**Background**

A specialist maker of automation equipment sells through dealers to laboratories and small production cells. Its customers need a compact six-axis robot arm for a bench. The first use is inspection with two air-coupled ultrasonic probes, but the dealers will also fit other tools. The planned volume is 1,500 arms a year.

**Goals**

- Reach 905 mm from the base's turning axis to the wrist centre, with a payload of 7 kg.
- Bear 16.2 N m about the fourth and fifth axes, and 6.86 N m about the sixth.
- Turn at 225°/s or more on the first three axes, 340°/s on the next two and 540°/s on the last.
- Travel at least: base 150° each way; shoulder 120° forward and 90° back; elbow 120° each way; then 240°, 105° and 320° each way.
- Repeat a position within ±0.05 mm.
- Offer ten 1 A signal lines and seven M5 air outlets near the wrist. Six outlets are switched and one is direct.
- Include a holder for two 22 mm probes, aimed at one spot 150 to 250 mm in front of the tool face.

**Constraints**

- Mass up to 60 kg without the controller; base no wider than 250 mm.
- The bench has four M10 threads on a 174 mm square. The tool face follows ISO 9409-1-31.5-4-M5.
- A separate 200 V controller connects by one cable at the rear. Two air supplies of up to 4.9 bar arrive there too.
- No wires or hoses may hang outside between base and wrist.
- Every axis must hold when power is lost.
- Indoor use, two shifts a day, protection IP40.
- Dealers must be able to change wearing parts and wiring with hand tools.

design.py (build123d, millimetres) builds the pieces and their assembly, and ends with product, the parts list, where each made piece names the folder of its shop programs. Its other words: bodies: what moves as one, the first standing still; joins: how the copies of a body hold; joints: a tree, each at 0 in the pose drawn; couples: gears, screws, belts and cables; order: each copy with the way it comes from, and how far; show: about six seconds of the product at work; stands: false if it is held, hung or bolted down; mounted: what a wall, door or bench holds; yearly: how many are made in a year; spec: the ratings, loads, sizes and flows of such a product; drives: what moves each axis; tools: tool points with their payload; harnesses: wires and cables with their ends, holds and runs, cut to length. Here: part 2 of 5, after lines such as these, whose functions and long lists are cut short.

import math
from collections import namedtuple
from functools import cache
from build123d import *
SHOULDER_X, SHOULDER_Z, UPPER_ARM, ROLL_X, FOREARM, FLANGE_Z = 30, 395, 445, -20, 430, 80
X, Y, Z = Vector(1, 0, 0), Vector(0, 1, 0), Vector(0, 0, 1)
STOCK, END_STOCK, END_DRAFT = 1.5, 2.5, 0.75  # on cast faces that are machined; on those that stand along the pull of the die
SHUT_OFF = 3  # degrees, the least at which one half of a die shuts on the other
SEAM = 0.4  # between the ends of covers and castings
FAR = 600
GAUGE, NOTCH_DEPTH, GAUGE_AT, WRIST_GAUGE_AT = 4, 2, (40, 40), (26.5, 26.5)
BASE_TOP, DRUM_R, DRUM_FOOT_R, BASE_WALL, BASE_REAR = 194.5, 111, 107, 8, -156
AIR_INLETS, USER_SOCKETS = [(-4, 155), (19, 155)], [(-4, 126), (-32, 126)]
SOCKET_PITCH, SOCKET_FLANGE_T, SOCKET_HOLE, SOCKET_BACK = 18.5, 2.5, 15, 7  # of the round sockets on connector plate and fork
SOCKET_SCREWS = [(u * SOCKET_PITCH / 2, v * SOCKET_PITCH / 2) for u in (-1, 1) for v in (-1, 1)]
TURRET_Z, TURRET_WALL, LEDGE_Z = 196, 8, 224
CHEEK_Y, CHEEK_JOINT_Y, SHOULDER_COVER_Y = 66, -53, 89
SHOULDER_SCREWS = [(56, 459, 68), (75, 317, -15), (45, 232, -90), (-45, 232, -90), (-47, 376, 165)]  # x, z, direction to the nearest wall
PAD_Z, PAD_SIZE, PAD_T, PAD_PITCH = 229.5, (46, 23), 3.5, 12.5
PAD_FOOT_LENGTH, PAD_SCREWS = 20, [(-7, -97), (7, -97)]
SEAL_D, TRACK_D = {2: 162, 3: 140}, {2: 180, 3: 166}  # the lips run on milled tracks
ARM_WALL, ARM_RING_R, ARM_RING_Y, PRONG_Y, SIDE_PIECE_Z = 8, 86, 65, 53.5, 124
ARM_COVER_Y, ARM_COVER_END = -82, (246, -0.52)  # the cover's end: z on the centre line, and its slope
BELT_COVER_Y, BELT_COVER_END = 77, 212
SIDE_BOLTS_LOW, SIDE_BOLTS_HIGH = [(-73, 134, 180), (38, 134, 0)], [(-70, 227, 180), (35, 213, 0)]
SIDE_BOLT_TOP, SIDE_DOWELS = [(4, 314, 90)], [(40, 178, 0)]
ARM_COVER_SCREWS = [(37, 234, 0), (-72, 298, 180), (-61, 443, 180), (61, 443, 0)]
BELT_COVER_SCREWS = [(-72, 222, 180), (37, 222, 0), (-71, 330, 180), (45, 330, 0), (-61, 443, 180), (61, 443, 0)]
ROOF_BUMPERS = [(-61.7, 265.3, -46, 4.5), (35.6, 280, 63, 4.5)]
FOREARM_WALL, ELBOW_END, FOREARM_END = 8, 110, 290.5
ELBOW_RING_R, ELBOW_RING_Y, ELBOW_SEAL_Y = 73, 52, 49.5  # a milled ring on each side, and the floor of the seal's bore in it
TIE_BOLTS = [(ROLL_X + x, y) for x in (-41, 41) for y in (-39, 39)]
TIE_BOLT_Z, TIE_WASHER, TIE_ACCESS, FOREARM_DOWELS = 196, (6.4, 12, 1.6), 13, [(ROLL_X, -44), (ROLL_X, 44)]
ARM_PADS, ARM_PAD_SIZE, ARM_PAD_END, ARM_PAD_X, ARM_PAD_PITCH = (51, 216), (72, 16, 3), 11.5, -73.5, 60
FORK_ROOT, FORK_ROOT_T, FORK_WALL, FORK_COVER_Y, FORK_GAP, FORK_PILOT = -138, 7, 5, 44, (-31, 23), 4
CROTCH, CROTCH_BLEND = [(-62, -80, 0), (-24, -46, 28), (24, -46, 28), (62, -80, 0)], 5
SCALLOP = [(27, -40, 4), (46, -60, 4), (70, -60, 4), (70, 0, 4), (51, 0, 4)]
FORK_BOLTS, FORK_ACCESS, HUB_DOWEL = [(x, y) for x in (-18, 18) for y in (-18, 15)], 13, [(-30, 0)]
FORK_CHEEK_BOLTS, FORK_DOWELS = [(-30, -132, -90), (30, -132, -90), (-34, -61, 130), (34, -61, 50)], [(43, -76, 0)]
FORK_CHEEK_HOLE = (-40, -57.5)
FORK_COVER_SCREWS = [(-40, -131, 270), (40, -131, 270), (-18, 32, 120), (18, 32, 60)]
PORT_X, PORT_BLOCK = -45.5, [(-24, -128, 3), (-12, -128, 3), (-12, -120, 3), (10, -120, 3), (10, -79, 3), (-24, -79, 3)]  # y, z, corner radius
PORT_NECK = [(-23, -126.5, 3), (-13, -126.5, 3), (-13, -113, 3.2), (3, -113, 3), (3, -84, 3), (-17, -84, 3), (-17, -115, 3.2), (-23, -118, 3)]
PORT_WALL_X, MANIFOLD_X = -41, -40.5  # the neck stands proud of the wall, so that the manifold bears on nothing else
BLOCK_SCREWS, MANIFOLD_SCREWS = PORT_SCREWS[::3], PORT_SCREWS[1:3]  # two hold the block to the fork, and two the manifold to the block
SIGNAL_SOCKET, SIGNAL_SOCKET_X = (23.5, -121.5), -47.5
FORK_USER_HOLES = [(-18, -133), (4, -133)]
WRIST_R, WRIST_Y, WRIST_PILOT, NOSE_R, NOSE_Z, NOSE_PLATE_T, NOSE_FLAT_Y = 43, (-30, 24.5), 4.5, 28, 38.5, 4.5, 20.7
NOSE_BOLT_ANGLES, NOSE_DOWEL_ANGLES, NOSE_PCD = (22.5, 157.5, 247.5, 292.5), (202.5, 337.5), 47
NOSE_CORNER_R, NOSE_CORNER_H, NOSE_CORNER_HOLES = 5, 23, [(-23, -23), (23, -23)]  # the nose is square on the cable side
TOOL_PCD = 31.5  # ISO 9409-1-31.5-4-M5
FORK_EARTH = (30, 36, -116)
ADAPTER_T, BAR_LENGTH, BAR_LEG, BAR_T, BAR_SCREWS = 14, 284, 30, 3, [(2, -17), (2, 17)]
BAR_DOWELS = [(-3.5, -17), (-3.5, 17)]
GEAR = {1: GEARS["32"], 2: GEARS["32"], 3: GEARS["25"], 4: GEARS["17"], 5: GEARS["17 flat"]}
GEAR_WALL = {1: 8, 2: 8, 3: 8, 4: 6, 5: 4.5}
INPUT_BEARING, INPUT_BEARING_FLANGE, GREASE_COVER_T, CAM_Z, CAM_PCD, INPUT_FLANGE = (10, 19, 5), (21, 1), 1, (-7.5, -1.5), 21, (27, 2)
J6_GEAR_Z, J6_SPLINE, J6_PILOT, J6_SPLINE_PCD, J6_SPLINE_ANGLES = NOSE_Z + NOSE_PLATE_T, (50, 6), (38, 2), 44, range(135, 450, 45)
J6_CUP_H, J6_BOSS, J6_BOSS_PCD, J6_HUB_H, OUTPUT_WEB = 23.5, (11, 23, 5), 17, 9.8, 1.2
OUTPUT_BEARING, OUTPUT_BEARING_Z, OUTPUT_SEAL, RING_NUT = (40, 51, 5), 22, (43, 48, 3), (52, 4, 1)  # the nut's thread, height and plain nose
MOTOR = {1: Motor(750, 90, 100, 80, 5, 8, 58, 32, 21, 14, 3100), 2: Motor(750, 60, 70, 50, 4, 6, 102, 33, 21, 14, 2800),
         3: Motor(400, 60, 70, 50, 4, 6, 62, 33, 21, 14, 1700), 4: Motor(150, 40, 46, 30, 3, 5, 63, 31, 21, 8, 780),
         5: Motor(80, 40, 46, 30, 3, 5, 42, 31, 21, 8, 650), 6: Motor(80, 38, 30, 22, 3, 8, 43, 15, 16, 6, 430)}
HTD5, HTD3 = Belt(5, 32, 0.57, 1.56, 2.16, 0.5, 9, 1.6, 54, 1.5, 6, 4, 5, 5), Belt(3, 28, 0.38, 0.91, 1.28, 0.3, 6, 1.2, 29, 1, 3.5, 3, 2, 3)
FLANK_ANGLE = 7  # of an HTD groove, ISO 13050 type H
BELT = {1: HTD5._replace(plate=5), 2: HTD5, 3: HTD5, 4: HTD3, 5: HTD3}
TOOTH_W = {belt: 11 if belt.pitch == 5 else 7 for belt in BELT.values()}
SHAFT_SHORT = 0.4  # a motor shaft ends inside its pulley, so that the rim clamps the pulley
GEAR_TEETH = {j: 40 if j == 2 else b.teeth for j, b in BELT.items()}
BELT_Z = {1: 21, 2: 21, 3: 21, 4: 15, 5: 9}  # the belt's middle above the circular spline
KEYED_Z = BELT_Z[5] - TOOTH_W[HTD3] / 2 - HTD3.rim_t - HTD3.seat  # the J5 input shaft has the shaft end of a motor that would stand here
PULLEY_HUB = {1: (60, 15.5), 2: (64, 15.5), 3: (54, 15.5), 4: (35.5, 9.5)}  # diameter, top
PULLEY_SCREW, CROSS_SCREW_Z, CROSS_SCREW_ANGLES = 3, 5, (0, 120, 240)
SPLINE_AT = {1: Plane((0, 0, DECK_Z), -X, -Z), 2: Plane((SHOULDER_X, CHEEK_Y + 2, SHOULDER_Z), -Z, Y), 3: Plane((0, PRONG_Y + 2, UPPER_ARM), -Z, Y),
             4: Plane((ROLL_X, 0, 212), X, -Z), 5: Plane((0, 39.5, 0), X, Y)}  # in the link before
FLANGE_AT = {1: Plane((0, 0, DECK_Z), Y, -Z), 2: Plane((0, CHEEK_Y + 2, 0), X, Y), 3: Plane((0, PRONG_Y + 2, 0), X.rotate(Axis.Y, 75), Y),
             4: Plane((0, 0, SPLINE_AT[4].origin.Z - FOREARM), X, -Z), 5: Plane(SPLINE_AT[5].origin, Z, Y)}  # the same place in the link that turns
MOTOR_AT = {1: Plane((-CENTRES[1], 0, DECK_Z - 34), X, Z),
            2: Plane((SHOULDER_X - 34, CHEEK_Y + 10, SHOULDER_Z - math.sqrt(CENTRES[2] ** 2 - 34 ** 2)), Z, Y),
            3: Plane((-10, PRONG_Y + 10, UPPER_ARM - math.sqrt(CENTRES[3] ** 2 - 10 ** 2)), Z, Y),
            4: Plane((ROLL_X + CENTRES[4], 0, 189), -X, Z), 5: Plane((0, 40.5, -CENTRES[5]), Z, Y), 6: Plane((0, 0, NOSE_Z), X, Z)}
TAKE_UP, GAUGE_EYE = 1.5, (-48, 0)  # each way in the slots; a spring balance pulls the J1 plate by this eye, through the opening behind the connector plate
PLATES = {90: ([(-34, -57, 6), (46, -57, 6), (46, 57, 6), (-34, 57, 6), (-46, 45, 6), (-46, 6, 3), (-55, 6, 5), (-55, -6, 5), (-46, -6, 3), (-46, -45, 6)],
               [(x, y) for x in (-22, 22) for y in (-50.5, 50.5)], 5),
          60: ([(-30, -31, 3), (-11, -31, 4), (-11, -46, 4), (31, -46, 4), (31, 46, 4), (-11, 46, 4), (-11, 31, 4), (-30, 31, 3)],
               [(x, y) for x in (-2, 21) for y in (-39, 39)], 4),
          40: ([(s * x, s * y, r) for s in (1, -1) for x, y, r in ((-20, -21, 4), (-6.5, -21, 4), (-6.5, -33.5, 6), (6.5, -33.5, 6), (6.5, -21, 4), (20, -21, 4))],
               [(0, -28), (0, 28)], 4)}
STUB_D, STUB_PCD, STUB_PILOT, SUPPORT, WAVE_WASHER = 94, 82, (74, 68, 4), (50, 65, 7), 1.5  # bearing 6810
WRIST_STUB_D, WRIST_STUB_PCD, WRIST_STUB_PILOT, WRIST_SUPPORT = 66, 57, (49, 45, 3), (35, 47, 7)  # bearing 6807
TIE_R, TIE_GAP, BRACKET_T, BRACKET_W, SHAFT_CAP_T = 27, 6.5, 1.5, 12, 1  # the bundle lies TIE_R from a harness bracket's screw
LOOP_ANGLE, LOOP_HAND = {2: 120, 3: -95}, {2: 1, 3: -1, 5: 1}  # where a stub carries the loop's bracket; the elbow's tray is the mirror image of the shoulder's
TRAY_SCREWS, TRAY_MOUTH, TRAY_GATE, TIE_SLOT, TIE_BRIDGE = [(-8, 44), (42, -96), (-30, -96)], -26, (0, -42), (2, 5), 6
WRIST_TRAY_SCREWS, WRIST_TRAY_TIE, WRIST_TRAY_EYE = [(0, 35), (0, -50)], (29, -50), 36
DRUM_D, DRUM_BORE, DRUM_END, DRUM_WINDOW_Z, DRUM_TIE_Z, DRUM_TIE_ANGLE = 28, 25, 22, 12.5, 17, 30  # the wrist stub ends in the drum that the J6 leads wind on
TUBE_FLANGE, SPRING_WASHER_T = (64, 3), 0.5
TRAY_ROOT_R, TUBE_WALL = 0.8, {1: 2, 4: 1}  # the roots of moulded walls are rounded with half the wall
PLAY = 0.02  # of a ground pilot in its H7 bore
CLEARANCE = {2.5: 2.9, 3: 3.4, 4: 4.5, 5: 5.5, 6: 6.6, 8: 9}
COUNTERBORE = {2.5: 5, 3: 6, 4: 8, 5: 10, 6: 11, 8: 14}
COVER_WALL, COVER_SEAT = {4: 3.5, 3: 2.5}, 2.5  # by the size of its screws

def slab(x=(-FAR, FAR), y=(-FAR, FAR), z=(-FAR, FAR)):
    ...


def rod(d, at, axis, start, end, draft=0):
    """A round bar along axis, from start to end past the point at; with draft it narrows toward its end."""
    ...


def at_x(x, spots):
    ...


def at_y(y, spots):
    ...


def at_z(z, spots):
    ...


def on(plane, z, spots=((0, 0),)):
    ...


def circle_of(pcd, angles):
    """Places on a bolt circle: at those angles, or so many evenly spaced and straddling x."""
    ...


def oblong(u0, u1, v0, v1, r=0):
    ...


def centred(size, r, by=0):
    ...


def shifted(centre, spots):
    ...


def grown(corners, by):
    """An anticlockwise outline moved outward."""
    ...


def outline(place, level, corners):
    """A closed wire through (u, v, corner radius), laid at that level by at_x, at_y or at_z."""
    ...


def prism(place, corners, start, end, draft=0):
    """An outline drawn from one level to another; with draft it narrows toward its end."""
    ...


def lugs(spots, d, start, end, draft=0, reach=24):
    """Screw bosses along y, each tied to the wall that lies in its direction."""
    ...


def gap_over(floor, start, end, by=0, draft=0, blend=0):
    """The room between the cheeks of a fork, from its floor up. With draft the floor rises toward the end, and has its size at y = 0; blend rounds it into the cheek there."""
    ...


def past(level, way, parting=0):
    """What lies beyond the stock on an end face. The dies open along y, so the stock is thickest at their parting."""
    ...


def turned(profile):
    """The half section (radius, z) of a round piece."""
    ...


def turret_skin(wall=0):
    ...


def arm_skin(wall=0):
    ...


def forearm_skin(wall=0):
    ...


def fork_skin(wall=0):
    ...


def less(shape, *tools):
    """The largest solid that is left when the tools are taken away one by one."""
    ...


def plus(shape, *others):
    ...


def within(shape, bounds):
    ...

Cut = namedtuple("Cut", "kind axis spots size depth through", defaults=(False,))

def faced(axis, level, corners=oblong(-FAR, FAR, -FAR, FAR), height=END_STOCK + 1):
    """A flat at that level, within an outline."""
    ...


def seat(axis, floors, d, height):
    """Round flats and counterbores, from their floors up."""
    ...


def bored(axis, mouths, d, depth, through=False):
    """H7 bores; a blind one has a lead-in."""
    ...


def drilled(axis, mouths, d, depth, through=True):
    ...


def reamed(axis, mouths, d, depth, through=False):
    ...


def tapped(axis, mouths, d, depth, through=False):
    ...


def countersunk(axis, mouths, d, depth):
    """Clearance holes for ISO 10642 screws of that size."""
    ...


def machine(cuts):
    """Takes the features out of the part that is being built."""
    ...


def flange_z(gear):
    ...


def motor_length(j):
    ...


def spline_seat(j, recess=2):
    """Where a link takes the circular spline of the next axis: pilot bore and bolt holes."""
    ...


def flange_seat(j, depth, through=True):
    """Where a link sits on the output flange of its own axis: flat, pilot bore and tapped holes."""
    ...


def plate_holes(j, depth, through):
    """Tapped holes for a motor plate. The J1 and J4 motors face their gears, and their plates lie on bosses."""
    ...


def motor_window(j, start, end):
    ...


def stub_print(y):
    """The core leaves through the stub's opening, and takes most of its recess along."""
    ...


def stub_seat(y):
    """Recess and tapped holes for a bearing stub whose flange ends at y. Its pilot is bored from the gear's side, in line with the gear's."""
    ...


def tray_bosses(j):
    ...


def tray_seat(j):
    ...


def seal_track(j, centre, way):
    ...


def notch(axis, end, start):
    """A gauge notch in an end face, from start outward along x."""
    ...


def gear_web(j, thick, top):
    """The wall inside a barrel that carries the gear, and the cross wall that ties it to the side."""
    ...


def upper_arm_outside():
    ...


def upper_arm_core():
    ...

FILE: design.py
UPPER_ARM_CUTS = [*(cut for way in (Y, -Y) for cut in (seat(way, [way * ARM_RING_Y], 2 * ARM_RING_R + 4, STOCK + 1), bored(way, [way * ARM_RING_Y], SEAL_D[2], 2))),
                  *flange_seat(2, 10.5), *stub_seat(-ARM_RING_Y), seal_track(3, Vector(0, PRONG_Y, UPPER_ARM), -Y),
                  faced(-Y, -PRONG_Y, oblong(-FAR, FAR, SIDE_PIECE_Z, FAR), 14), tapped(-Y, at_y(-PRONG_Y, SIDE_BOLTS_LOW), 5, 10),
                  tapped(-Y, at_y(-PRONG_Y, SIDE_BOLTS_HIGH + SIDE_BOLT_TOP), 6, 16.5, True), reamed(-Y, at_y(-PRONG_Y, SIDE_DOWELS), 5, 7),
                  faced(Y, BELT_COVER_Y, oblong(-FAR, FAR, BELT_COVER_END, FAR), 20), tapped(Y, at_y(BELT_COVER_Y, BELT_COVER_SCREWS), 4, 9),
                  seat(Y, on(SPLINE_AT[3], GEAR_WALL[3]), 94, STOCK + 1), *spline_seat(3),
                  Cut("face", Y, on(MOTOR_AT[3], 0), MOTOR_AT[3].location * outline(at_z, 0, grown(PLATES[60][0], 2.5)), 20), plate_holes(3, 7.1, False),
                  *(drilled(Z.rotate(Axis.Y, lean), at_y(-30, [(x, z)]), 6, 7) for x, z, lean, _ in ROOF_BUMPERS)]


def make_upper_arm():
    with BuildPart() as part:
        add(upper_arm_outside())
        add(upper_arm_core(), mode=Mode.SUBTRACT)
        machine(UPPER_ARM_CUTS)
    return part.part


SIDE_TIE, SIDE_EARTH, SIDE_BOSS_Y = (3, 158), (26, 292), -PRONG_Y - 8


def past_cover_end(by):
    """What lies beyond the slanted end of the arm cover."""
    z, slope = ARM_COVER_END
    return grown([(-120, z - 120 * slope, 0), (120, z + 120 * slope, 0), (120, FAR, 0), (-120, FAR, 0)], -by)


@cache
def arm_side_piece_outside():
    return less(within(arm_skin(), slab(y=(-FAR, STOCK - PRONG_Y))), past(SIDE_PIECE_Z + SEAM, -Z, 2 - PRONG_Y),
                prism(at_y, past_cover_end(END_STOCK), ARM_COVER_Y - STOCK, -130, -2))


@cache
def arm_side_piece_core():
    wall, axis = -PRONG_Y - 5.5, (0, -PRONG_Y, UPPER_ARM)
    room = less(within(arm_skin(ARM_WALL), slab(y=(-FAR, wall), z=(165, FAR))), rod(SUPPORT[1] + 14, axis, -Y, 0, 12, 3),
                *lugs(SIDE_BOLTS_HIGH, 18, wall + 2, -120), *lugs(SIDE_DOWELS, 11, wall + 2, -120),
                *lugs(ARM_COVER_SCREWS, 10, wall + 2, ARM_COVER_Y - STOCK), *(rod(15, p, -Y, -4.5, STOCK, 3) for p in at_y(SIDE_BOSS_Y, [*SIDE_BOLT_TOP, SIDE_EARTH])), *tray_bosses(3))
    window = [(-60, 170, 8), (23, 170, 8), (23, 275, 10), (-20, 290, 10), (-60, 250, 10)]
    return plus(room, prism(at_y, window, wall - 3, -32, 2), rod(58, axis, -Y, 16, -18, 1))


ARM_SIDE_PIECE_CUTS = [faced(Y, -PRONG_Y), faced(-Z, SIDE_PIECE_Z + SEAM), reamed(Y, at_y(-PRONG_Y, SIDE_DOWELS), 5, 7),
                       bored(Y, at_y(-PRONG_Y, [(0, UPPER_ARM)]), SUPPORT[1], 1 + SUPPORT[2] + WAVE_WASHER),
                       faced(-Y, ARM_COVER_Y, past_cover_end(0), 26), tapped(-Y, at_y(ARM_COVER_Y, ARM_COVER_SCREWS), 4, 9),
                       seat(-Y, at_y(-PRONG_Y - 4, SIDE_BOLTS_LOW), COUNTERBORE[5], 10), drilled(Y, at_y(-PRONG_Y, SIDE_BOLTS_LOW), CLEARANCE[5], 4.5),
                       seat(-Y, at_y(-PRONG_Y - 23, SIDE_BOLTS_HIGH), COUNTERBORE[6], 18), drilled(Y, at_y(-PRONG_Y, SIDE_BOLTS_HIGH), CLEARANCE[6], 23.5),
                       seat(-Y, at_y(SIDE_BOSS_Y, [*SIDE_BOLT_TOP, SIDE_EARTH]), 16, STOCK + 1), drilled(Y, at_y(-PRONG_Y, SIDE_BOLT_TOP), CLEARANCE[6], 8.5),
                       tapped(Y, at_y(-PRONG_Y, [SIDE_EARTH]), 4, 8.5, True), reamed(Y, at_y(-PRONG_Y, shifted((0, UPPER_ARM), [GAUGE_AT])), GAUGE, 6, True),
                       tapped(Y, at_y(-PRONG_Y, [SIDE_TIE]), 4, 8), tapped(X, [Vector(54.5, -76, 344)], 4, 12, True), *tray_seat(3)]


def make_arm_side_piece():
    with BuildPart() as part:
        add(arm_side_piece_outside())
        add(arm_side_piece_core(), mode=Mode.SUBTRACT)
        machine(ARM_SIDE_PIECE_CUTS)
    return part.part


def arm_pad_outline(z, by=0):
    (long, wide, _), end = ARM_PAD_SIZE, ARM_PAD_END / 2
    half = [(-long / 2, -end, end), (0, -wide / 2, 200), (long / 2, -end, end)]
    return grown([(way * y, z + way * v, r) for way in (1, -1) for y, v, r in half], by)


def arm_pad_screws(z):
    return [(-ARM_PAD_PITCH / 2, z), (ARM_PAD_PITCH / 2, z)]


def arm_pad_seat(z):
    return [faced(-X, ARM_PAD_X, arm_pad_outline(z, 0.3), 4), tapped(-X, at_x(ARM_PAD_X, arm_pad_screws(z)), 4, 8)]


def arm_pad_backing(z):
    return prism(at_x, arm_pad_outline(z, 1), ARM_PAD_X + 12, -100)


def motor_relief(half):
    """The front wall is thinner where the J4 motor slides out to tension its belt."""
    return MOTOR_AT[4].location * prism(at_z, oblong(-MOTOR[4].square / 2 - TAKE_UP - 1, 0, -half, half, 7), -motor_length(4) - 4, 4)


HOSE_BAR_X, HOSE_BAR_Z, HOSE_BAR, ROTARY_FITTING, FITTING_H = -33, 68, (14, 8), (12, 25), 11  # the rotary fittings of the two hoses stand beside the J4 axis
HOSE_BAR_PORTS, HOSE_BAR_SCREWS = ([(HOSE_BAR_X, y) for y in row] for row in ((-6.5, 6.5), (23.5, 33)))
ELBOW_EARTH = (-60, -12, ELBOW_END - 7)  # the forearm is earthed through its bare joint face and four bolts


@cache
def elbow_housing_outside():
    rings = [rod(2 * ELBOW_RING_R + 2, (0, 0, 0), way, ELBOW_RING_Y - 22, ELBOW_RING_Y + STOCK, 3) for way in (Y, -Y)]
    return plus(less(forearm_skin(), past(ELBOW_END, Z)), *rings)


@cache
def elbow_housing_core():
    room = less(forearm_skin(FOREARM_WALL), slab(z=(ELBOW_END + 22, FAR)), gear_web(3, 8, 60),
                rod(STUB_D + 8, (0, 0, 0), Y, 16 - PRONG_Y, -100), arm_pad_backing(ARM_PADS[0]), Pos(ELBOW_EARTH) * prism(at_z, oblong(-20, 6, -6, 6, 5), -8, STOCK),
                prism(at_z, oblong(HOSE_BAR_X - 6, HOSE_BAR_X + 6, 18, 39, 5), HOSE_BAR_Z - 7, HOSE_BAR_Z + STOCK),
                *(rod(19, p, Z, -18, 30) for p in at_z(ELBOW_END, TIE_BOLTS)), *(rod(11, p, Z, -11, 30) for p in at_z(ELBOW_END, FOREARM_DOWELS)))
    return plus(room, within(motor_relief(17), slab(z=(0, ELBOW_END + 20))), rod(GEAR[3].d + 6, (0, 0, 0), Y, 38, PRONG_Y + 18, 2), *stub_print(1 - PRONG_Y))


ELBOW_HOUSING_CUTS = [*(cut for way in (Y, -Y) for cut in (seat(way, [way * ELBOW_RING_Y], 2 * ELBOW_RING_R + 4, STOCK + 1), bored(way, [way * ELBOW_RING_Y], SEAL_D[3], ELBOW_RING_Y - ELBOW_SEAL_Y))),
                      *flange_seat(3, 8.5), *stub_seat(1 - PRONG_Y), seat(Z, [Vector(ELBOW_EARTH)], 14, STOCK + 1), tapped(Z, [Vector(ELBOW_EARTH)], 4, 8.5, True),
                      seat(Z, at_z(HOSE_BAR_Z, HOSE_BAR_SCREWS), 18, STOCK + 1), tapped(Z, at_z(HOSE_BAR_Z, HOSE_BAR_SCREWS[:1]), 5, 9), tapped(Z, at_z(HOSE_BAR_Z, HOSE_BAR_SCREWS[1:]), 5, 8.5, True),
                      faced(Z, ELBOW_END), tapped(Z, at_z(ELBOW_END, TIE_BOLTS), 6, 18.5, True), reamed(Z, at_z(ELBOW_END, FOREARM_DOWELS), 5, 7), *arm_pad_seat(ARM_PADS[0])]


def make_elbow_housing():
    with BuildPart() as part:
        add(elbow_housing_outside())
        add(elbow_housing_core(), mode=Mode.SUBTRACT)
        machine(ELBOW_HOUSING_CUTS)
    return part.part


@cache
def forearm_outside():
    return less(within(forearm_skin(), slab(z=(ELBOW_END - 5, FAR))), past(ELBOW_END, -Z), past(FOREARM_END, Z))


@cache
def forearm_core():
    axis, web = (ROLL_X, 0, 0), SPLINE_AT[4].origin.Z
    bulkhead = less(slab(z=(web - GEAR_WALL[4] - STOCK, web + 2)), rod(41, axis, Z, 0, FAR))
    room = less(within(forearm_skin(FOREARM_WALL), slab(z=(ELBOW_END - 20, FOREARM_END - 7))), bulkhead, arm_pad_backing(ARM_PADS[1]),
                *(rod(19, p, Z, -2.5, 17) for p in at_z(TIE_BOLT_Z, TIE_BOLTS)),
                *(Pos(x, y) * Rot(0, 0, math.degrees(math.atan2(y, x - ROLL_X))) * prism(at_z, oblong(-7, 20, -7, 7, 7), 0, TIE_BOLT_Z) for x, y in TIE_BOLTS),
                *(rod(11, p, Z, -30, 11) for p in at_z(ELBOW_END, FOREARM_DOWELS)),
                *(rod(12, p, Z, -STOCK, 16, -3) for p in on(MOTOR_AT[4], BELT[4].plate, PLATES[40][1])))
    return plus(room, motor_relief(24), rod(87, axis, Z, FOREARM_END - 12, FOREARM_END + 20))


ROLL_SEAL = (80, 92, 5)
FOREARM_CUTS = [faced(-Z, ELBOW_END), reamed(-Z, at_z(ELBOW_END, FOREARM_DOWELS), 5, 7), drilled(-Z, at_z(ELBOW_END, TIE_BOLTS), 7.5, TIE_BOLT_Z - ELBOW_END, False),
                seat(-Z, on(SPLINE_AT[4], GEAR_WALL[4]), 62, STOCK + 1), seat(-Z, on(MOTOR_AT[4], BELT[4].plate, PLATES[40][1]), 16, STOCK + 1), plate_holes(4, 9, False),
                faced(Z, FOREARM_END), bored(Z, at_z(FOREARM_END, [(ROLL_X, 0)]), ROLL_SEAL[1], 4), *spline_seat(4),
                seat(Z, at_z(TIE_BOLT_Z, TIE_BOLTS), TIE_ACCESS, FOREARM_END - TIE_BOLT_Z + 2), *arm_pad_seat(ARM_PADS[1]), notch(Z, FOREARM_END, ROLL_X + 47)]


def make_forearm():
    with BuildPart() as part:
        add(forearm_outside())
        add(forearm_core(), mode=Mode.SUBTRACT)
        machine(FOREARM_CUTS)
    return part.part


SIGNAL_SOCKET_SCREWS, USER_SOCKET_SCREWS = shifted(SIGNAL_SOCKET, SOCKET_SCREWS), [spot for at in USER_SOCKETS for spot in shifted(at, SOCKET_SCREWS)]


def scallops(start, end):
    """Hollows in a cheek's edges that let the nose swing to the end of its travel."""
    return [prism(at_y, [(way * x, z, r) for x, z, r in SCALLOP[::way]], start, end, 15) for way in (1, -1)]


def fork_gap():
    return plus(gap_over(CROTCH, -100, FORK_GAP[1], draft=1, blend=CROTCH_BLEND), *scallops(FORK_GAP[1] - 1, NOSE_R + 1), rod(GEAR[5].d - 1, (0, 0, 0), Y, FORK_GAP[1] - 1, SPLINE_AT[5].origin.Y - FORK_PILOT - STOCK, 3))


@cache
def wrist_fork_outside():
    return less(within(fork_skin(), slab(y=(FORK_GAP[0] - STOCK, FORK_COVER_Y + STOCK))), past(FORK_ROOT, -Z), fork_gap())


@cache
def wrist_fork_core():
    room = less(within(fork_skin(FORK_WALL), slab(y=(-FAR, MOTOR_AT[5].origin.Y - 6), z=(FORK_ROOT + FORK_ROOT_T + 1, 0))), gap_over(CROTCH, -FAR, FAR, by=5),
                *lugs(FORK_CHEEK_BOLTS, 10, FORK_GAP[0] + 13, -100), *lugs(FORK_DOWELS, 8, FORK_GAP[0] + 9, -100),
                slab(x=(-FAR, PORT_WALL_X + 1), y=(-FAR, 12), z=(-116, -78)), slab(x=(-FAR, PORT_WALL_X - 0.5), y=(9, FAR), z=(-FAR, -107)))
    return plus(room, motor_window(5, -10, 22), rod(37, (0, 0, 0), Z, FORK_ROOT + 12, FORK_ROOT - 20))

WRIST_FORK_CUTS = [faced(-Y, FORK_GAP[0]), tapped(-Y, at_y(FORK_GAP[0], FORK_CHEEK_BOLTS), 4, 9), reamed(-Y, at_y(FORK_GAP[0], FORK_DOWELS), 3, 5),
                   faced(-Y, WRIST_Y[1] + 1, oblong(-70, 70, SCALLOP[0][1], 70), 4), seat(-Y, [Y * (WRIST_Y[1] + 1)], 2 * WRIST_R + 1, 8),
                   seat(-Y, on(SPLINE_AT[5], -FORK_PILOT), GEAR[5].d + 2, 13), *spline_seat(5, FORK_PILOT), bored(-Y, on(SPLINE_AT[5], 0), INPUT_BEARING[1], GEAR_WALL[5] + 0.5, True),
                   faced(-Y, 13, oblong(PORT_WALL_X, PORT_WALL_X + 16, -123, -73, 6.5), 46), faced(-Y, FORK_EARTH[1], oblong(FORK_EARTH[0] - 8.5, FORK_EARTH[0] + 8.5, FORK_EARTH[2] - 8, FORK_EARTH[2] + 18, 8.2)), tapped(Y, [Vector(FORK_EARTH) + Y * 8], 4, 8.5, True),
                   seat(Y, [Y * (FORK_COVER_Y - 0.5)], HTD3.rim_d + 4, 1),
                   faced(Y, FORK_COVER_Y), tapped(Y, at_y(FORK_COVER_Y, FORK_COVER_SCREWS[:2]), 3, 6.5), tapped(Y, at_y(FORK_COVER_Y, FORK_COVER_SCREWS[2:]), 3, 9, True),
                   Cut("face", Y, on(MOTOR_AT[5], 0), MOTOR_AT[5].location * outline(at_z, 0, grown(PLATES[40][0], TAKE_UP + 1.3)), 6), plate_holes(5, 6.5, True),
                   faced(-Z, FORK_ROOT), bored(-Z, at_z(FORK_ROOT, [(0, 0)]), 40, 3), drilled(-Z, at_z(FORK_ROOT, FORK_BOLTS), CLEARANCE[5], FORK_ROOT_T + 1.5),
                   seat(Z, at_z(FORK_ROOT + FORK_ROOT_T, FORK_BOLTS), FORK_ACCESS, 87), reamed(-Z, at_z(FORK_ROOT, HUB_DOWEL), 5, FORK_ROOT_T + 1.5, True), notch(-Z, FORK_ROOT, 44),
                   faced(-X, PORT_X, grown(PORT_BLOCK, 0.3), 6), faced(-X, PORT_WALL_X + 0.5, grown(PORT_NECK, 0.3), 6),
                   drilled(-X, at_x(PORT_X, MANIFOLD_SCREWS), CLEARANCE[3], 6), tapped(-X, at_x(PORT_X, BLOCK_SCREWS), 3, 6, True),
                   faced(-X, SIGNAL_SOCKET_X, oblong(SIGNAL_SOCKET[0] - 14, SIGNAL_SOCKET[0] + 13, SIGNAL_SOCKET[1] - 13, SIGNAL_SOCKET[1] + 13, 3.3), 4),
                   drilled(-X, at_x(SIGNAL_SOCKET_X, [SIGNAL_SOCKET]), SOCKET_HOLE, 7), tapped(-X, at_x(SIGNAL_SOCKET_X, SIGNAL_SOCKET_SCREWS), 2.5, 4.3),
                   seat(-X, at_x(-47, FORK_USER_HOLES), 6.5, 4), tapped(-X, at_x(-47, FORK_USER_HOLES), 3, 7)]


def make_wrist_fork():
    with BuildPart() as part:
        add(wrist_fork_outside())
        add(wrist_fork_core(), mode=Mode.SUBTRACT)
        machine(WRIST_FORK_CUTS)
    return part.part


def cheek_scallops():
    return scallops(FORK_GAP[0] + 2, FORK_GAP[0] - 4)


@cache
def fork_cheek_outside():
    window = [(-27, -124, 4), (27, -124, 4), (39, -118, 6), (37, -80, 8), (23, -54, 4), (-23, -54, 4), (-37, -80, 8), (-39, -118, 6)]
    return less(within(fork_skin(), slab(y=(-FORK_COVER_Y - STOCK, FORK_GAP[0] + STOCK))), past(FORK_ROOT, -Z, FORK_GAP[0] + 2),
                prism(at_y, window, -FORK_COVER_Y - 2, FORK_GAP[0] + 2, 2), rod(41, (0, 0, 0), Y, -FORK_COVER_Y - 2, FORK_GAP[0] + 2, 2), *cheek_scallops())


FORK_CHEEK_CUTS = [faced(Y, FORK_GAP[0]), faced(-Z, FORK_ROOT), reamed(Y, at_y(FORK_GAP[0], FORK_DOWELS), 3, 5),
                   bored(Y, at_y(FORK_GAP[0], [(0, 0)]), WRIST_SUPPORT[1], 1 + WRIST_SUPPORT[2] + WAVE_WASHER), drilled(Y, at_y(FORK_GAP[0], [FORK_CHEEK_HOLE]), 2, 4, False),
                   reamed(Y, at_y(FORK_GAP[0], [WRIST_GAUGE_AT]), GAUGE, 15, True), seat(-Y, at_y(2 - FORK_COVER_Y, [WRIST_TRAY_TIE]), 13, 3),
                   faced(-Y, -FORK_COVER_Y), tapped(-Y, at_y(-FORK_COVER_Y, FORK_COVER_SCREWS + WRIST_TRAY_SCREWS), 3, 7),
                   seat(-Y, at_y(0.5 - FORK_COVER_Y, [TRAY_GATE]), COUNTERBORE[4], 1),  # room for the mark of the tray's gate
                   seat(-Y, at_y(4.5 - FORK_COVER_Y, FORK_CHEEK_BOLTS), COUNTERBORE[4], 5), drilled(-Y, at_y(4.5 - FORK_COVER_Y, FORK_CHEEK_BOLTS), CLEARANCE[4], 10)]


def make_fork_cheek():
    with BuildPart() as part:
        add(fork_cheek_outside())
        machine(FORK_CHEEK_CUTS)
    return part.part


@cache
def wrist_body_outside():
    y0, y1 = WRIST_Y[0] - STOCK, WRIST_Y[1] + STOCK
    crown = [(WRIST_R - 1.5, y0, 0), (WRIST_R, 0, 0), (WRIST_R - 1.5 * (y1 / y0) ** 2, y1, 0)]
    barrel = Solid.revolve(Face(Wire([Edge.make_three_point_arc(*crown), *Wire.make_polygon([crown[2], (0, y1, 0), (0, y0, 0), crown[0]], close=False).edges()])), 360, Axis.Y)
    return less(plus(barrel, less(rod(2 * NOSE_R, (0, 0, 0), Z, 10, WRIST_R + 1), slab(y=(y1, FAR)))), past(NOSE_Z, Z))


@cache
def wrist_body_core():
    room = less(rod(2 * WRIST_R - 11, (0, 0, 0), Y, WRIST_Y[0] + 10, WRIST_FLOOR_Y - 10), slab(z=(NOSE_Z - 10.5, FAR)))
    return plus(room, rod(47, (0, 0, 0), -Y, 10, 48, 2), rod(54, (0, 0, 0), Y, 0, 40, 2), rod(35, (0, 0, 0), Z, 20, NOSE_Z + 18))


WRIST_FLOOR_Y, NOSE_BOLTS, NOSE_DOWELS = WRIST_Y[1] - WRIST_PILOT, circle_of(NOSE_PCD, NOSE_BOLT_ANGLES), circle_of(NOSE_PCD, NOSE_DOWEL_ANGLES)
WRIST_BODY_CUTS = [faced(Y, WRIST_Y[1]), bored(Y, [Y * WRIST_Y[1]], GEAR[5].d, WRIST_PILOT), faced(Y, WRIST_FLOOR_Y, oblong(-20, 20, 20, 60, 8), WRIST_PILOT + 1),
                   tapped(Y, on(FLANGE_AT[5], flange_z(GEAR[5]) - GREASE_COVER_T, circle_of(GEAR[5].flange_pcd, GEAR[5].flange_n)), 3, 6.5),
                   bored(Y, [Y * (WRIST_Y[0] + 10)], WRIST_STUB_PILOT[0], 8, True),
                   faced(-Y, WRIST_Y[0]), seat(-Y, [Y * (WRIST_Y[0] + 3)], WRIST_STUB_D + 0.6, 4), tapped(-Y, at_y(WRIST_Y[0] + 3, circle_of(WRIST_STUB_PCD, 4)), 3, 7.5, True),
                   faced(Z, NOSE_Z), seat(Z, [Z * (NOSE_Z - motor_length(6) - 0.5)], MOTOR[6].square + 0.5, motor_length(6) + 1), tapped(Z, at_z(NOSE_Z, NOSE_BOLTS), 3, 7),
                   reamed(Z, at_z(NOSE_Z, NOSE_DOWELS), 3, 5), reamed(-Y, at_y(WRIST_Y[0], [WRIST_GAUGE_AT]), GAUGE, 6)]


def make_wrist_body():
    with BuildPart() as part:
        add(wrist_body_outside())
        add(wrist_body_core(), mode=Mode.SUBTRACT)
        machine(WRIST_BODY_CUTS)
    return part.part


# ================================================================ die-cast covers: each is its outside, less its hollow
def cover_shapes(limb, bounds, y, screws, size, closed=(), notches=(), boss_draft=1):
    """The outside and the hollow of the cover that a limb's skin gives beyond y, with a counterbored boss at each screw."""
    way, head, hole = math.copysign(1, y), COUNTERBORE[size] / 2, CLEARANCE[size] / 2
    well = Solid.revolve(turned([(0, -1), (hole, -1), (hole + 0.1, COVER_SEAT), (head, COVER_SEAT), (head + 0.7, 40), (0, 40)]), 360, Axis.Z)
    outside = less(within(limb(), bounds), *(Plane(p, z_dir=Y * way).location * well for p in at_y(y, screws)), *notches)
    hollow = less(within(limb(COVER_WALL[size]), slab(y=(y - way, way * FAR))), *lugs(screws, 2 * head + 3.5, y - 2 * way, y + 40 * way, -boss_draft), *closed)
    return outside, hollow


def pad_outline(by=0):
    return grown(oblong(-PAD_SIZE[0] / 2, PAD_SIZE[0] / 2, PAD_Z - PAD_SIZE[1] / 2, PAD_Z + PAD_SIZE[1] / 2, 11), by)


@cache
def shoulder_cover_shapes(way):
    bounds = prism(at_y, oblong(-200, 200, LEDGE_Z + SEAM, FAR), way * SHOULDER_COVER_Y, way * 130, 1)
    notches = [prism(at_y, [(x, z if z > LEDGE_Z else z - 20, r) for x, z, r in pad_outline(0.8)], -120, -100, 1)] if way < 0 else []
    return cover_shapes(turret_skin, bounds, way * SHOULDER_COVER_Y, SHOULDER_SCREWS, 4, notches=notches, boss_draft=SHUT_OFF)  # two of its bosses stand in the open end


@cache
def arm_cover_shapes(way):
    if way < 0:
        return cover_shapes(arm_skin, prism(at_y, past_cover_end(SEAM), ARM_COVER_Y, -130, 0.7), ARM_COVER_Y, ARM_COVER_SCREWS, 4)
    pockets = lugs(BELT_COVER_SCREWS, COUNTERBORE[4] + 0.5, BELT_COVER_Y + COVER_SEAT, BELT_COVER_Y + 40, -1.5)  # open to the edge, so that no feather edge is left
    return cover_shapes(arm_skin, prism(at_y, oblong(-200, 200, BELT_COVER_END + SEAM, FAR), BELT_COVER_Y, 130, 0.7), BELT_COVER_Y, BELT_COVER_SCREWS, 4, notches=pockets)


@cache
def fork_cover_shapes(way):
    y = way * FORK_COVER_Y
    end_wall = prism(at_y, oblong(-100, 100, -200, FORK_ROOT + COVER_WALL[3]), y - 2 * way, way * 70, -1.5)
    return cover_shapes(fork_skin, prism(at_y, oblong(-100, 100, FORK_ROOT, 100), y, way * 70, 1.5), y, FORK_COVER_SCREWS, 3, closed=[end_wall])


def moulding(outside, hollow):
    with BuildPart() as part:
        add(outside)
        add(hollow, mode=Mode.SUBTRACT)
    return part.part


def make_shoulder_cable_cover():
    return moulding(*shoulder_cover_shapes(-1))


def make_shoulder_belt_cover():
    return moulding(*shoulder_cover_shapes(1))


def make_arm_cable_cover():
    return moulding(*arm_cover_shapes(-1))


def make_arm_belt_cover():
    return moulding(*arm_cover_shapes(1))


def make_fork_cable_cover():
    return moulding(*fork_cover_shapes(-1))


def make_fork_belt_cover():
    return moulding(*fork_cover_shapes(1))


# ================================================================ turned pieces
def round_piece(profile, cuts=()):
    with BuildPart() as part:
        revolve(turned(profile), Axis.Z)
        machine(cuts)
    return part.part


def tip_r(belt, teeth=None):
    return round(belt.pitch * (teeth or belt.teeth) / (2 * math.pi) - belt.line_depth, 2)


def groove_side(belt, teeth, off=0):
    """Half an HTD groove, or a line so far off it: the middle of its round bottom, both ends of its flank, and where its rounded tip meets the outside."""
    tip, along = tip_r(belt, teeth), X.rotate(Axis.Z, FLANK_ANGLE)
    across, centre = Z.cross(along), X * (tip - belt.groove_depth + belt.groove_r)
    beside = centre + across * (belt.groove_r + belt.tip_round)
    flank = along * (math.sqrt((tip - belt.tip_round) ** 2 - beside.dot(across) ** 2) - beside.dot(along))
    foot = centre + across * (belt.groove_r - off)
    return centre - X * (belt.groove_r - off), foot, foot + flank, (beside + flank).normalized() * (tip + off)


def tooth_gaps(belt, teeth, start):
    """All that lies outside a pulley's teeth, from start up."""
    bottom, foot, head, crest = groove_side(belt, teeth)
    side = [Edge.make_line(foot, head), Edge.make_tangent_arc(head, head - foot, crest)]
    land = Edge.make_three_point_arc(crest, X.rotate(Axis.Z, 180 / teeth) * crest.length, Vector(crest.X, -crest.Y).rotate(Axis.Z, 360 / teeth))
    pitch = [Edge.make_three_point_arc((foot.X, -foot.Y), bottom, foot), *side, *(edge.mirror(Plane.XZ) for edge in side), land]
    toothed = Wire([edge.rotate(Axis.Z, k * 360 / teeth) for k in range(teeth) for edge in pitch])
    return Pos(0, 0, start) * Solid.extrude(Face(Wire.make_circle(crest.length + 5), [toothed]), Z * 20)


def gear_pulley_profile(j):
    """Its end has a lead-in for the belt."""
    gear, tip, (hub, shoulder), lead = GEAR[j], tip_r(BELT[j], GEAR_TEETH[j]), PULLEY_HUB[j], BELT[j].pitch / 5
    start, end, r, bore = 1 if j < 4 else 0.5, BELT_Z[j] + TOOTH_W[BELT[j]] / 2, gear.shaft / 2, gear.bore / 2 - 0.5 * (j < 4)
    return [(r + 0.4, start), (hub / 2, start), (hub / 2, shoulder), (tip, shoulder), (tip, end - lead), (tip - lead, end), (bore, end), (bore, gear.stickout), (r, gear.stickout), (r, start + 0.4)]


def teeth_start(j):
    return BELT_Z[j] - TOOTH_W[BELT[j]] / 2


def shaft_holes(j):
    """Mouth, way out and depth of the threads in a hollow shaft: four in its end, each under a tooth of the pulley; on J4 three through its wall."""
    g = GEAR[j]
    if j == 4:
        return [(way * (g.shaft / 2) + Z * CROSS_SCREW_Z, way, (g.shaft - g.bore) / 2 + 0.2) for way in at_z(0, circle_of(2, CROSS_SCREW_ANGLES))]
    return [(p, Z, 6) for p in at_z(g.stickout, circle_of((g.shaft + g.bore) / 2, [180 / GEAR_TEETH[j] + 90 * k for k in range(4)]))]


def gear_pulley_cuts(j):
    g = GEAR[j]
    if j == 4:
        wall = (PULLEY_HUB[j][0] - g.shaft) / 2
        return [countersunk(way, [p + way * wall], PULLEY_SCREW, wall + 0.5) for p, way, _ in shaft_holes(j)]
    length = teeth_start(j) + TOOTH_W[BELT[j]] - g.stickout
    return [drilled(Z, [p + Z * length for p, _, _ in shaft_holes(j)], CLEARANCE[PULLEY_SCREW], length + 0.2)]


def make_gear_pulley(j):
    with BuildPart() as part:
        revolve(turned(gear_pulley_profile(j)), Axis.Z)
        add(tooth_gaps(BELT[j], GEAR_TEETH[j], teeth_start(j)), mode=Mode.SUBTRACT)
        machine(gear_pulley_cuts(j))
    return part.part


def pulley_top(belt):
    return belt.seat + belt.rim_t + TOOTH_W[belt]


def motor_pulley_profile(j):
    belt, r = BELT[j], MOTOR[j].shaft / 2
    tip, end = tip_r(belt), pulley_top(belt)
    return [(r + 0.3, belt.seat), (belt.rim_d / 2, belt.seat), (belt.rim_d / 2, belt.seat + belt.rim_t), (tip, belt.seat + belt.rim_t), (tip, end - 0.3),
            (tip - 0.3, end), (r, end), (r, belt.seat + 0.3)]


KEYWAY = {5: 2.3, 2: 1}  # depth in the hub by width, DIN 6885


def make_motor_pulley(j):
    belt = BELT[j]
    with BuildPart() as part:
        revolve(turned(motor_pulley_profile(j)), Axis.Z)
        add(tooth_gaps(belt, belt.teeth, belt.seat + belt.rim_t), mode=Mode.SUBTRACT)
        add(slab((0, MOTOR[j].shaft / 2 + KEYWAY[belt.key]), (-belt.key / 2, belt.key / 2)), mode=Mode.SUBTRACT)
    return part.part


def stub_profile(d, flange, shoulder, bearing, bore, pilot, drum=False):
    """z = 0 is the shoulder that the bearing's inner ring lies against; the journal is k5. A pilot ring behind the flange centres it."""
    r, end, back = bearing[0] / 2 + 0.005, bearing[2] + 0.5, -shoulder - flange
    outside, inside, tip = (pilot[0] - PLAY) / 2, pilot[1] / 2, back - pilot[2]
    ring = [(inside, back), (inside, tip), (pilot[0] / 2 - 0.8, tip), (outside, tip + 0.8), (outside, back)]
    nose = [(bore / 2 + 1, end), (bore / 2, end - 1)]
    if drum:
        nose = [(DRUM_D / 2, end), (DRUM_D / 2, DRUM_END - 0.5), (DRUM_D / 2 - 0.5, DRUM_END), (bore / 2 + 0.5, DRUM_END), (bore / 2, DRUM_END - 0.5)]
    return [(bore / 2 + 1, back), *ring, (d / 2 - 0.5, back), (d / 2, back + 0.5), (d / 2, -shoulder), (bearing[0] / 2 + 1.5, -shoulder), (bearing[0] / 2 + 1.5, 0),
            (r, 0), (r, end - 0.5), (r - 0.5, end), *nose, (bore / 2, back + 1)]


STUB_PROFILE = stub_profile(STUB_D, 7, 2, SUPPORT, 42, STUB_PILOT)
STUB_CUTS = [seat(Z, at_z(-6.2, circle_of(STUB_PCD, 4)), COUNTERBORE[4], 5), drilled(Z, at_z(-6.2, circle_of(STUB_PCD, 4)), CLEARANCE[4], 3),
             tapped(-Z, at_z(-9, circle_of(2 * TIE_R, (0, *LOOP_ANGLE.values()))), 4, 5)]
WRIST_STUB_PROFILE = stub_profile(WRIST_STUB_D, 3, 2, WRIST_SUPPORT, DRUM_BORE, WRIST_STUB_PILOT, drum=True)
DRUM = Plane.XY.rotated((0, 0, DRUM_TIE_ANGLE))
WRIST_STUB_CUTS = [countersunk(Z, at_z(-2, circle_of(WRIST_STUB_PCD, 4)), 3, 3.5),
                   faced(Z, DRUM_WINDOW_Z, [(p.X, p.Y, 5) for p in on(DRUM, 0, oblong(-6, 30, -30, -3))], DRUM_END),  # the leads' way out
                   drilled(DRUM.x_dir, on(DRUM, DRUM_WINDOW_Z - 1, [(DRUM_D / 2, 0)]), 3.2, 2)]  # for their tie


def make_bearing_stub():
    return round_piece(STUB_PROFILE, STUB_CUTS)


def make_wrist_stub():
    return round_piece(WRIST_STUB_PROFILE, WRIST_STUB_CUTS)


HUB_LENGTH, HUB_END_T = FOREARM + FORK_ROOT - SPLINE_AT[4].origin.Z + flange_z(GEAR[4]), 10
ROLL_HUB_PROFILE = [(33.5, 0), (39.5, 0), (40, 0.5), (40, HUB_LENGTH - 1), (39.5, HUB_LENGTH), (19.98, HUB_LENGTH), (19.98, HUB_LENGTH + 2), (19.5, HUB_LENGTH + 2.5),
                    (18, HUB_LENGTH + 2.5), (17.5, HUB_LENGTH + 2), (17.5, HUB_LENGTH - HUB_END_T), (33, HUB_LENGTH - HUB_END_T), (33, 0.5)]
ROLL_HUB_CUTS = [tapped(-Z, at_z(0, circle_of(GEAR[4].flange_pcd, GEAR[4].flange_n)), 3, 11.5), tapped(Z, at_z(HUB_LENGTH, FORK_BOLTS), 5, HUB_END_T + 0.5, True),
                 tapped(Z, at_z(HUB_LENGTH, [(TIE_R, 0)]), 4, HUB_END_T + 0.5, True), reamed(Z, at_z(HUB_LENGTH, HUB_DOWEL), 5, 7)]


def make_roll_hub():
    return round_piece(ROLL_HUB_PROFILE, ROLL_HUB_CUTS)


TUBE_SCREWS = circle_of(2 * TIE_R, (0, 120, 240))
GUIDE_TUBE_CUTS = [drilled(-Z, at_z(-TUBE_FLANGE[1], TUBE_SCREWS), CLEARANCE[4], TUBE_FLANGE[1] + 0.5)]


def guide_tube_profile(j):
    gear, (d, t) = GEAR[j], TUBE_FLANGE
    r, end = gear.bore / 2 - 0.5, gear.pilot_h - flange_z(gear) + BELT_Z[j] + TOOTH_W[BELT[j]] / 2 + (41 if j == 1 else 2)  # past all that spins
    inside, draft = r - TUBE_WALL[j], end / 100
    return [(inside + 1.5, -t), (d / 2, -t), (d / 2, 0), (r, 0), (r - draft, end), (inside - draft + 0.4, end), (inside - draft, end - 0.6), (inside, 1.5 - t)]


def make_guide_tube(j):
    with BuildPart() as part:
        revolve(turned(guide_tube_profile(j)), Axis.Z)
        fillet(part.edges().filter_by(GeomType.CIRCLE).filter_by_position(Axis.Z, -0.01, 0.01).sort_by(SortBy.RADIUS)[0], TUBE_WALL[j] / 2)
        machine(GUIDE_TUBE_CUTS)
    return part.part


GREASE_COVER_Z = flange_z(GEAR[5])
INPUT_BEARING_Z, INPUT_KEY = (GREASE_COVER_Z + WAVE_WASHER, -INPUT_BEARING_FLANGE[1]), (HTD3.key, 6)
KEY_SEAT = Plane((MOTOR[5].shaft / 2 - 1.2, 0, KEYED_Z + (HTD3.seat + pulley_top(HTD3) - SHAFT_SHORT) / 2), Z, X)  # DIN 6885


def input_shaft_profile():
    """It stands as its gear does. Both journals are k5."""
    journal, shoulder, pilot, keyed = INPUT_BEARING[0] / 2 + 0.003, INPUT_BEARING[0] / 2 + 1, (GEAR[5].bore - PLAY) / 2, (MOTOR[5].shaft - PLAY) / 2
    (inner, outer), (d, t), (back, front), step, end = INPUT_BEARING_Z, INPUT_FLANGE, CAM_Z, KEYED_Z + HTD3.seat, KEYED_Z + pulley_top(HTD3) - SHAFT_SHORT
    return [(0, inner), (journal - 0.4, inner), (journal, inner + 0.4), (journal, inner + INPUT_BEARING[2]), (shoulder, inner + INPUT_BEARING[2]), (shoulder, back - t), (d / 2, back - t),
            (d / 2, back), (pilot, back), (pilot, front - 0.4), (pilot - 0.4, front), (shoulder, front), (shoulder, outer), (journal, outer), (journal, step - 0.2), (journal - 0.2, step),
            (keyed, step), (keyed, end - 0.3), (keyed - 0.3, end), (0, end)]


INPUT_SHAFT_CUTS = [tapped(Z, [Z * input_shaft_profile()[-1][1]], HTD3.screw, 9), drilled(Z, at_z(CAM_Z[0], circle_of(CAM_PCD, 4)), CLEARANCE[3], INPUT_FLANGE[1] + 0.2),
                    Cut("face", X, [KEY_SEAT.origin], KEY_SEAT.location * outline(at_z, 0, centred(INPUT_KEY[::-1], INPUT_KEY[0] / 2, 0.01)), 2)]


def make_input_shaft():
    return round_piece(input_shaft_profile(), INPUT_SHAFT_CUTS)


def grease_cover_profile():
    rim, bore, top = (GEAR[5].d - PLAY) / 2, INPUT_BEARING[1] / 2, WAVE_WASHER + INPUT_BEARING[2]
    return [(0, -GREASE_COVER_T), (rim, -GREASE_COVER_T), (rim, 0), (bore + 4.5, 0), (bore + 3, 1.5), (bore + 3, top), (bore + 0.4, top), (bore, top - 0.4), (bore, 0), (0, 0)]


GREASE_COVER_CUTS = [drilled(Z, at_z(0, circle_of(GEAR[5].flange_pcd, GEAR[5].flange_n)), CLEARANCE[3], GREASE_COVER_T + 0.2),
                     faced(Z, -GREASE_COVER_T - 0.2, oblong(NOSE_Z - 0.3, 70, -40, 40), GREASE_COVER_T + 1)]  # the flat clears the nose plate


def make_grease_cover():
    return round_piece(grease_cover_profile(), GREASE_COVER_CUTS)


J6_SPLINE_BOLTS, J6_BOSS_BOLTS, NOSE_PLATE_WEB = circle_of(J6_SPLINE_PCD, J6_SPLINE_ANGLES), circle_of(J6_BOSS_PCD, 6), NOSE_PLATE_T - J6_PILOT[1] - 0.2
NOSE_PLATE_PROFILE = [(MOTOR[6].pilot / 2 + 0.3, 0), (NOSE_R, 0), (NOSE_R, NOSE_PLATE_T), (J6_PILOT[0] / 2 + 0.3, NOSE_PLATE_T), (J6_PILOT[0] / 2, NOSE_PLATE_T - 0.3),
                      (J6_PILOT[0] / 2, NOSE_PLATE_WEB), (MOTOR[6].pilot / 2, NOSE_PLATE_WEB), (MOTOR[6].pilot / 2, 0.3)]
NOSE_PLATE_CUTS = [countersunk(Z, at_z(NOSE_PLATE_T, NOSE_BOLTS), 3, NOSE_PLATE_T + 0.2), tapped(Z, at_z(NOSE_PLATE_T, J6_SPLINE_BOLTS), 3, NOSE_PLATE_T + 0.2, True),
                   drilled(Z, at_z(NOSE_PLATE_WEB, circle_of(MOTOR[6].pcd, 4)), CLEARANCE[3], NOSE_PLATE_WEB + 0.2),
                   reamed(Z, at_z(NOSE_PLATE_T, NOSE_DOWELS), 3, NOSE_PLATE_T + 0.2, True), faced(Z, -0.2, oblong(-40, 40, NOSE_FLAT_Y, 50), NOSE_PLATE_T + 1),
                   faced(Z, -0.2, oblong(-GAUGE / 2, GAUGE / 2, -40, NOTCH_DEPTH - NOSE_R + 1, 1.6), NOSE_PLATE_T + 1)]


def make_nose_plate():
    return round_piece(NOSE_PLATE_PROFILE, NOSE_PLATE_CUTS)


NUT_Z = OUTPUT_BEARING_Z + OUTPUT_BEARING[2]
NOSE_H, NOSE_SCREW_Z, BEARING_SHOULDERS = NUT_Z + RING_NUT[1], 16, (43, 47.5)
NOSE_OUTLINE = [(-NOSE_R, -NOSE_R, NOSE_CORNER_R), (NOSE_R, -NOSE_R, NOSE_CORNER_R), (NOSE_R, NOSE_R, NOSE_R), (-NOSE_R, NOSE_R, NOSE_R)]


def nose_housing_profile(thread=RING_NUT[0]):
    """As it is turned: it stands on the circular spline, which centres it, and its skirt stays off the nose plate."""
    spline, cup, shoulder, seat_r, neck, corner = J6_SPLINE[0] / 2, J6_PILOT[0] / 2, BEARING_SHOULDERS[1] / 2, OUTPUT_BEARING[1] / 2, NOSE_R - 0.3, NOSE_R + 10
    return [(spline + 0.3, SEAM), (corner, SEAM), (corner, NOSE_CORNER_H), (neck, NOSE_CORNER_H), (neck, NOSE_H - 0.5), (neck - 0.5, NOSE_H), (thread / 2, NOSE_H), (thread / 2, NUT_Z - 0.3),
            (seat_r, NUT_Z - 0.3), (seat_r, OUTPUT_BEARING_Z), (shoulder, OUTPUT_BEARING_Z), (shoulder, NOSE_SCREW_Z + 3), (cup, NOSE_SCREW_Z + 3), (cup, J6_SPLINE[1]),
            (spline, J6_SPLINE[1]), (spline, SEAM + 0.3)]


NOSE_HOUSING_CUTS = [seat(Z, at_z(NOSE_SCREW_Z, J6_SPLINE_BOLTS), 6.5, OUTPUT_BEARING_Z - NOSE_SCREW_Z + 0.5), drilled(Z, at_z(NOSE_SCREW_Z, J6_SPLINE_BOLTS), CLEARANCE[3], NOSE_SCREW_Z - J6_SPLINE[1] + 0.2),
                     tapped(Z, at_z(NOSE_CORNER_H, NOSE_CORNER_HOLES), 3, 6), faced(-Z, 5.7, oblong(-14, 14, 10, 50, 5), 6.5)]  # the skirt is open where the fork's cheek passes


def make_nose_housing():  # its neck is as wide as the bought bearing asks
    with BuildPart() as part:
        revolve(turned(nose_housing_profile()), Axis.Z)
        extrude(Face(outline(at_z, 0, NOSE_OUTLINE)), NOSE_H, dir=Z, mode=Mode.INTERSECT)
        machine(NOSE_HOUSING_CUTS)
    return part.part


RING_NUT_PROFILE = [(OUTPUT_SEAL[1] / 2 - 0.5, 0), (OUTPUT_BEARING[1] / 2 - 0.2, 0), (OUTPUT_BEARING[1] / 2 - 0.2, RING_NUT[2] - 0.7), (RING_NUT[0] / 2, RING_NUT[2]), (RING_NUT[0] / 2, RING_NUT[1]),
                    (OUTPUT_SEAL[1] / 2 + 0.3, RING_NUT[1]), (OUTPUT_SEAL[1] / 2, RING_NUT[1] - 0.3), (OUTPUT_SEAL[1] / 2, RING_NUT[1] - OUTPUT_SEAL[2]), (OUTPUT_SEAL[1] / 2 - 0.5, RING_NUT[1] - OUTPUT_SEAL[2])]
RING_NUT_CUTS = [faced(Z, RING_NUT[1] - 1, oblong(-40, 40, -2.2, 2.2), 2)]  # for its spanner


def make_ring_nut():  # it clamps the output bearing's outer ring and carries the seal
    return round_piece(RING_NUT_PROFILE, RING_NUT_CUTS)


# ISO 9409-1-31.5-4-M5: pilot 40 h8, recess 20 H7, pin hole 5 H7
TOOL_FLANGE_T, TOOL_PIN = 8, [(TOOL_PCD / 2, 0)]
OUTPUT_PCD, OUTPUT_H, COLLAR_Z = 32, FLANGE_Z - TOOL_FLANGE_T - J6_GEAR_Z - 0.2, J6_GEAR_Z + NUT_Z - FLANGE_Z  # the flange's collar bears on the inner ring, and its back stays off the hub
TOOL_FLANGE_SCREWS, TOOL_FLANGE_DOWEL = circle_of(OUTPUT_PCD, (-157.5, -90, -22.5, 22.5, 90, 157.5)), circle_of(OUTPUT_PCD, [180])  # the screws are tightened to 1.2 N m only, so that the flange stays flat
OUTPUT_PIN_DEEP = 4.5  # the pin is caught between the end of the hub's reamed length and a blind hole in the flange


def output_hub_profile():
    pilot, journal, shoulder, low, well = (J6_BOSS[0] - PLAY) / 2, (OUTPUT_BEARING[0] - 0.01) / 2, BEARING_SHOULDERS[0] / 2, OUTPUT_BEARING_Z - 2, (J6_BOSS_PCD + COUNTERBORE[4]) / 2
    return [(0, J6_CUP_H - 2), (pilot, J6_CUP_H - 2), (pilot, J6_CUP_H), (journal - 1.5, J6_CUP_H), (journal - 1.5, low), (shoulder, low), (shoulder, OUTPUT_BEARING_Z),
            (journal, OUTPUT_BEARING_Z), (journal, OUTPUT_H - 0.3), (journal - 0.3, OUTPUT_H), (well, OUTPUT_H), (well, J6_CUP_H + OUTPUT_WEB), (0, J6_CUP_H + OUTPUT_WEB)]

OUTPUT_HUB_CUTS = [drilled(Z, at_z(J6_CUP_H + OUTPUT_WEB, J6_BOSS_BOLTS), CLEARANCE[4], OUTPUT_WEB + 0.2), tapped(Z, at_z(OUTPUT_H, TOOL_FLANGE_SCREWS), 3, OUTPUT_H - J6_CUP_H + 0.2, True),
                   reamed(Z, at_z(OUTPUT_H, TOOL_FLANGE_DOWEL), 3, OUTPUT_PIN_DEEP)]


def make_output_hub():  # of quenched and tempered bar, as its thin skirt carries the clamp of the bearing
    return round_piece(output_hub_profile(), OUTPUT_HUB_CUTS)


TOOL_FLANGE_PROFILE = [(0, -TOOL_FLANGE_T), (OUTPUT_BEARING[0] / 2, -TOOL_FLANGE_T), (OUTPUT_BEARING[0] / 2, COLLAR_Z), (OUTPUT_SEAL[0] / 2, COLLAR_Z), (OUTPUT_SEAL[0] / 2, -6.4),
                       (OUTPUT_SEAL[0] / 2 - 0.4, -6), (19.99, -6), (19.99, -0.5), (19.5, 0), (10.5, 0), (10, -0.5), (10, -6), (0, -6)]
TOOL_FLANGE_CUTS = [tapped(Z, at_z(0, circle_of(TOOL_PCD, 4)), 5, TOOL_FLANGE_T + 0.2, True), reamed(Z, at_z(0, TOOL_PIN), 5, TOOL_FLANGE_T + 0.2, True),
                    seat(Z, at_z(-4.5, TOOL_FLANGE_SCREWS), COUNTERBORE[3], 5), drilled(Z, at_z(-4.5, TOOL_FLANGE_SCREWS), CLEARANCE[3], TOOL_FLANGE_T - 4.3),
                    reamed(-Z, at_z(-TOOL_FLANGE_T, TOOL_FLANGE_DOWEL), 3, 3.5)]


def make_tool_flange():
    return round_piece(TOOL_FLANGE_PROFILE, TOOL_FLANGE_CUTS)


ADAPTER_SEAT, ADAPTER_RING_T = 8.5, 5
ADAPTER_PROFILE = [(0, -3), (9.5, -3), (9.98, -2.5), (9.98, 0), (24.7, 0), (25, 0.3), (25, ADAPTER_RING_T), (21.5, ADAPTER_RING_T), (21.5, ADAPTER_T), (0, ADAPTER_T)]
ADAPTER_CUTS = [seat(Z, at_z(ADAPTER_SEAT, circle_of(TOOL_PCD, 4)), 9.5, 7), drilled(Z, at_z(ADAPTER_SEAT, circle_of(TOOL_PCD, 4)), CLEARANCE[5], ADAPTER_SEAT + 0.2),
                tapped(Z, at_z(ADAPTER_T, BAR_SCREWS), 4, 9), reamed(Z, at_z(ADAPTER_T, BAR_DOWELS), 3, 5.5), reamed(-Z, at_z(0, TOOL_PIN), 5, 7),
                drilled(-Z, at_z(0, circle_of(46, 16)), 2, ADAPTER_RING_T + 0.2)]


def make_tool_adapter():
    return round_piece(ADAPTER_PROFILE, ADAPTER_CUTS)


# ================================================================ milled pieces
PAD_FACE_Y, PAD_TOP = -DRUM_R - 4, PAD_Z + PAD_SIZE[1] / 2
PAD_FOOT = [(x, max(z, LEDGE_Z), r if z > LEDGE_Z else 5) for x, z, r in pad_outline(-0.5)]
TURRET_PAD_CUTS = [tapped(-Y, at_y(PAD_FACE_Y, [(-PAD_PITCH, PAD_Z), (PAD_PITCH, PAD_Z)]), 6, 9), reamed(-Y, at_y(PAD_FACE_Y, [(0, PAD_Z)]), 6, 9),
                   drilled(Z, at_z(PAD_TOP - 0.5, PAD_SCREWS), CLEARANCE[5], PAD_TOP - LEDGE_Z)]


def make_turret_pad():
    with BuildPart() as part:
        extrude(Face(outline(at_y, PAD_FACE_Y, pad_outline())), PAD_T, dir=Y)
        extrude(Face(outline(at_y, PAD_FACE_Y + PAD_T, PAD_FOOT)), PAD_FOOT_LENGTH, dir=Y)
        machine(TURRET_PAD_CUTS)
    return part.part


ARM_PAD_CUTS = [countersunk(-X, at_x(-ARM_PAD_SIZE[2], arm_pad_screws(0)), 4, ARM_PAD_SIZE[2] + 0.2)]


def make_forearm_pad():
    with BuildPart() as part:
        extrude(Face(outline(at_x, 0, arm_pad_outline(0))), ARM_PAD_SIZE[2], dir=-X)
        machine(ARM_PAD_CUTS)
    return part.part
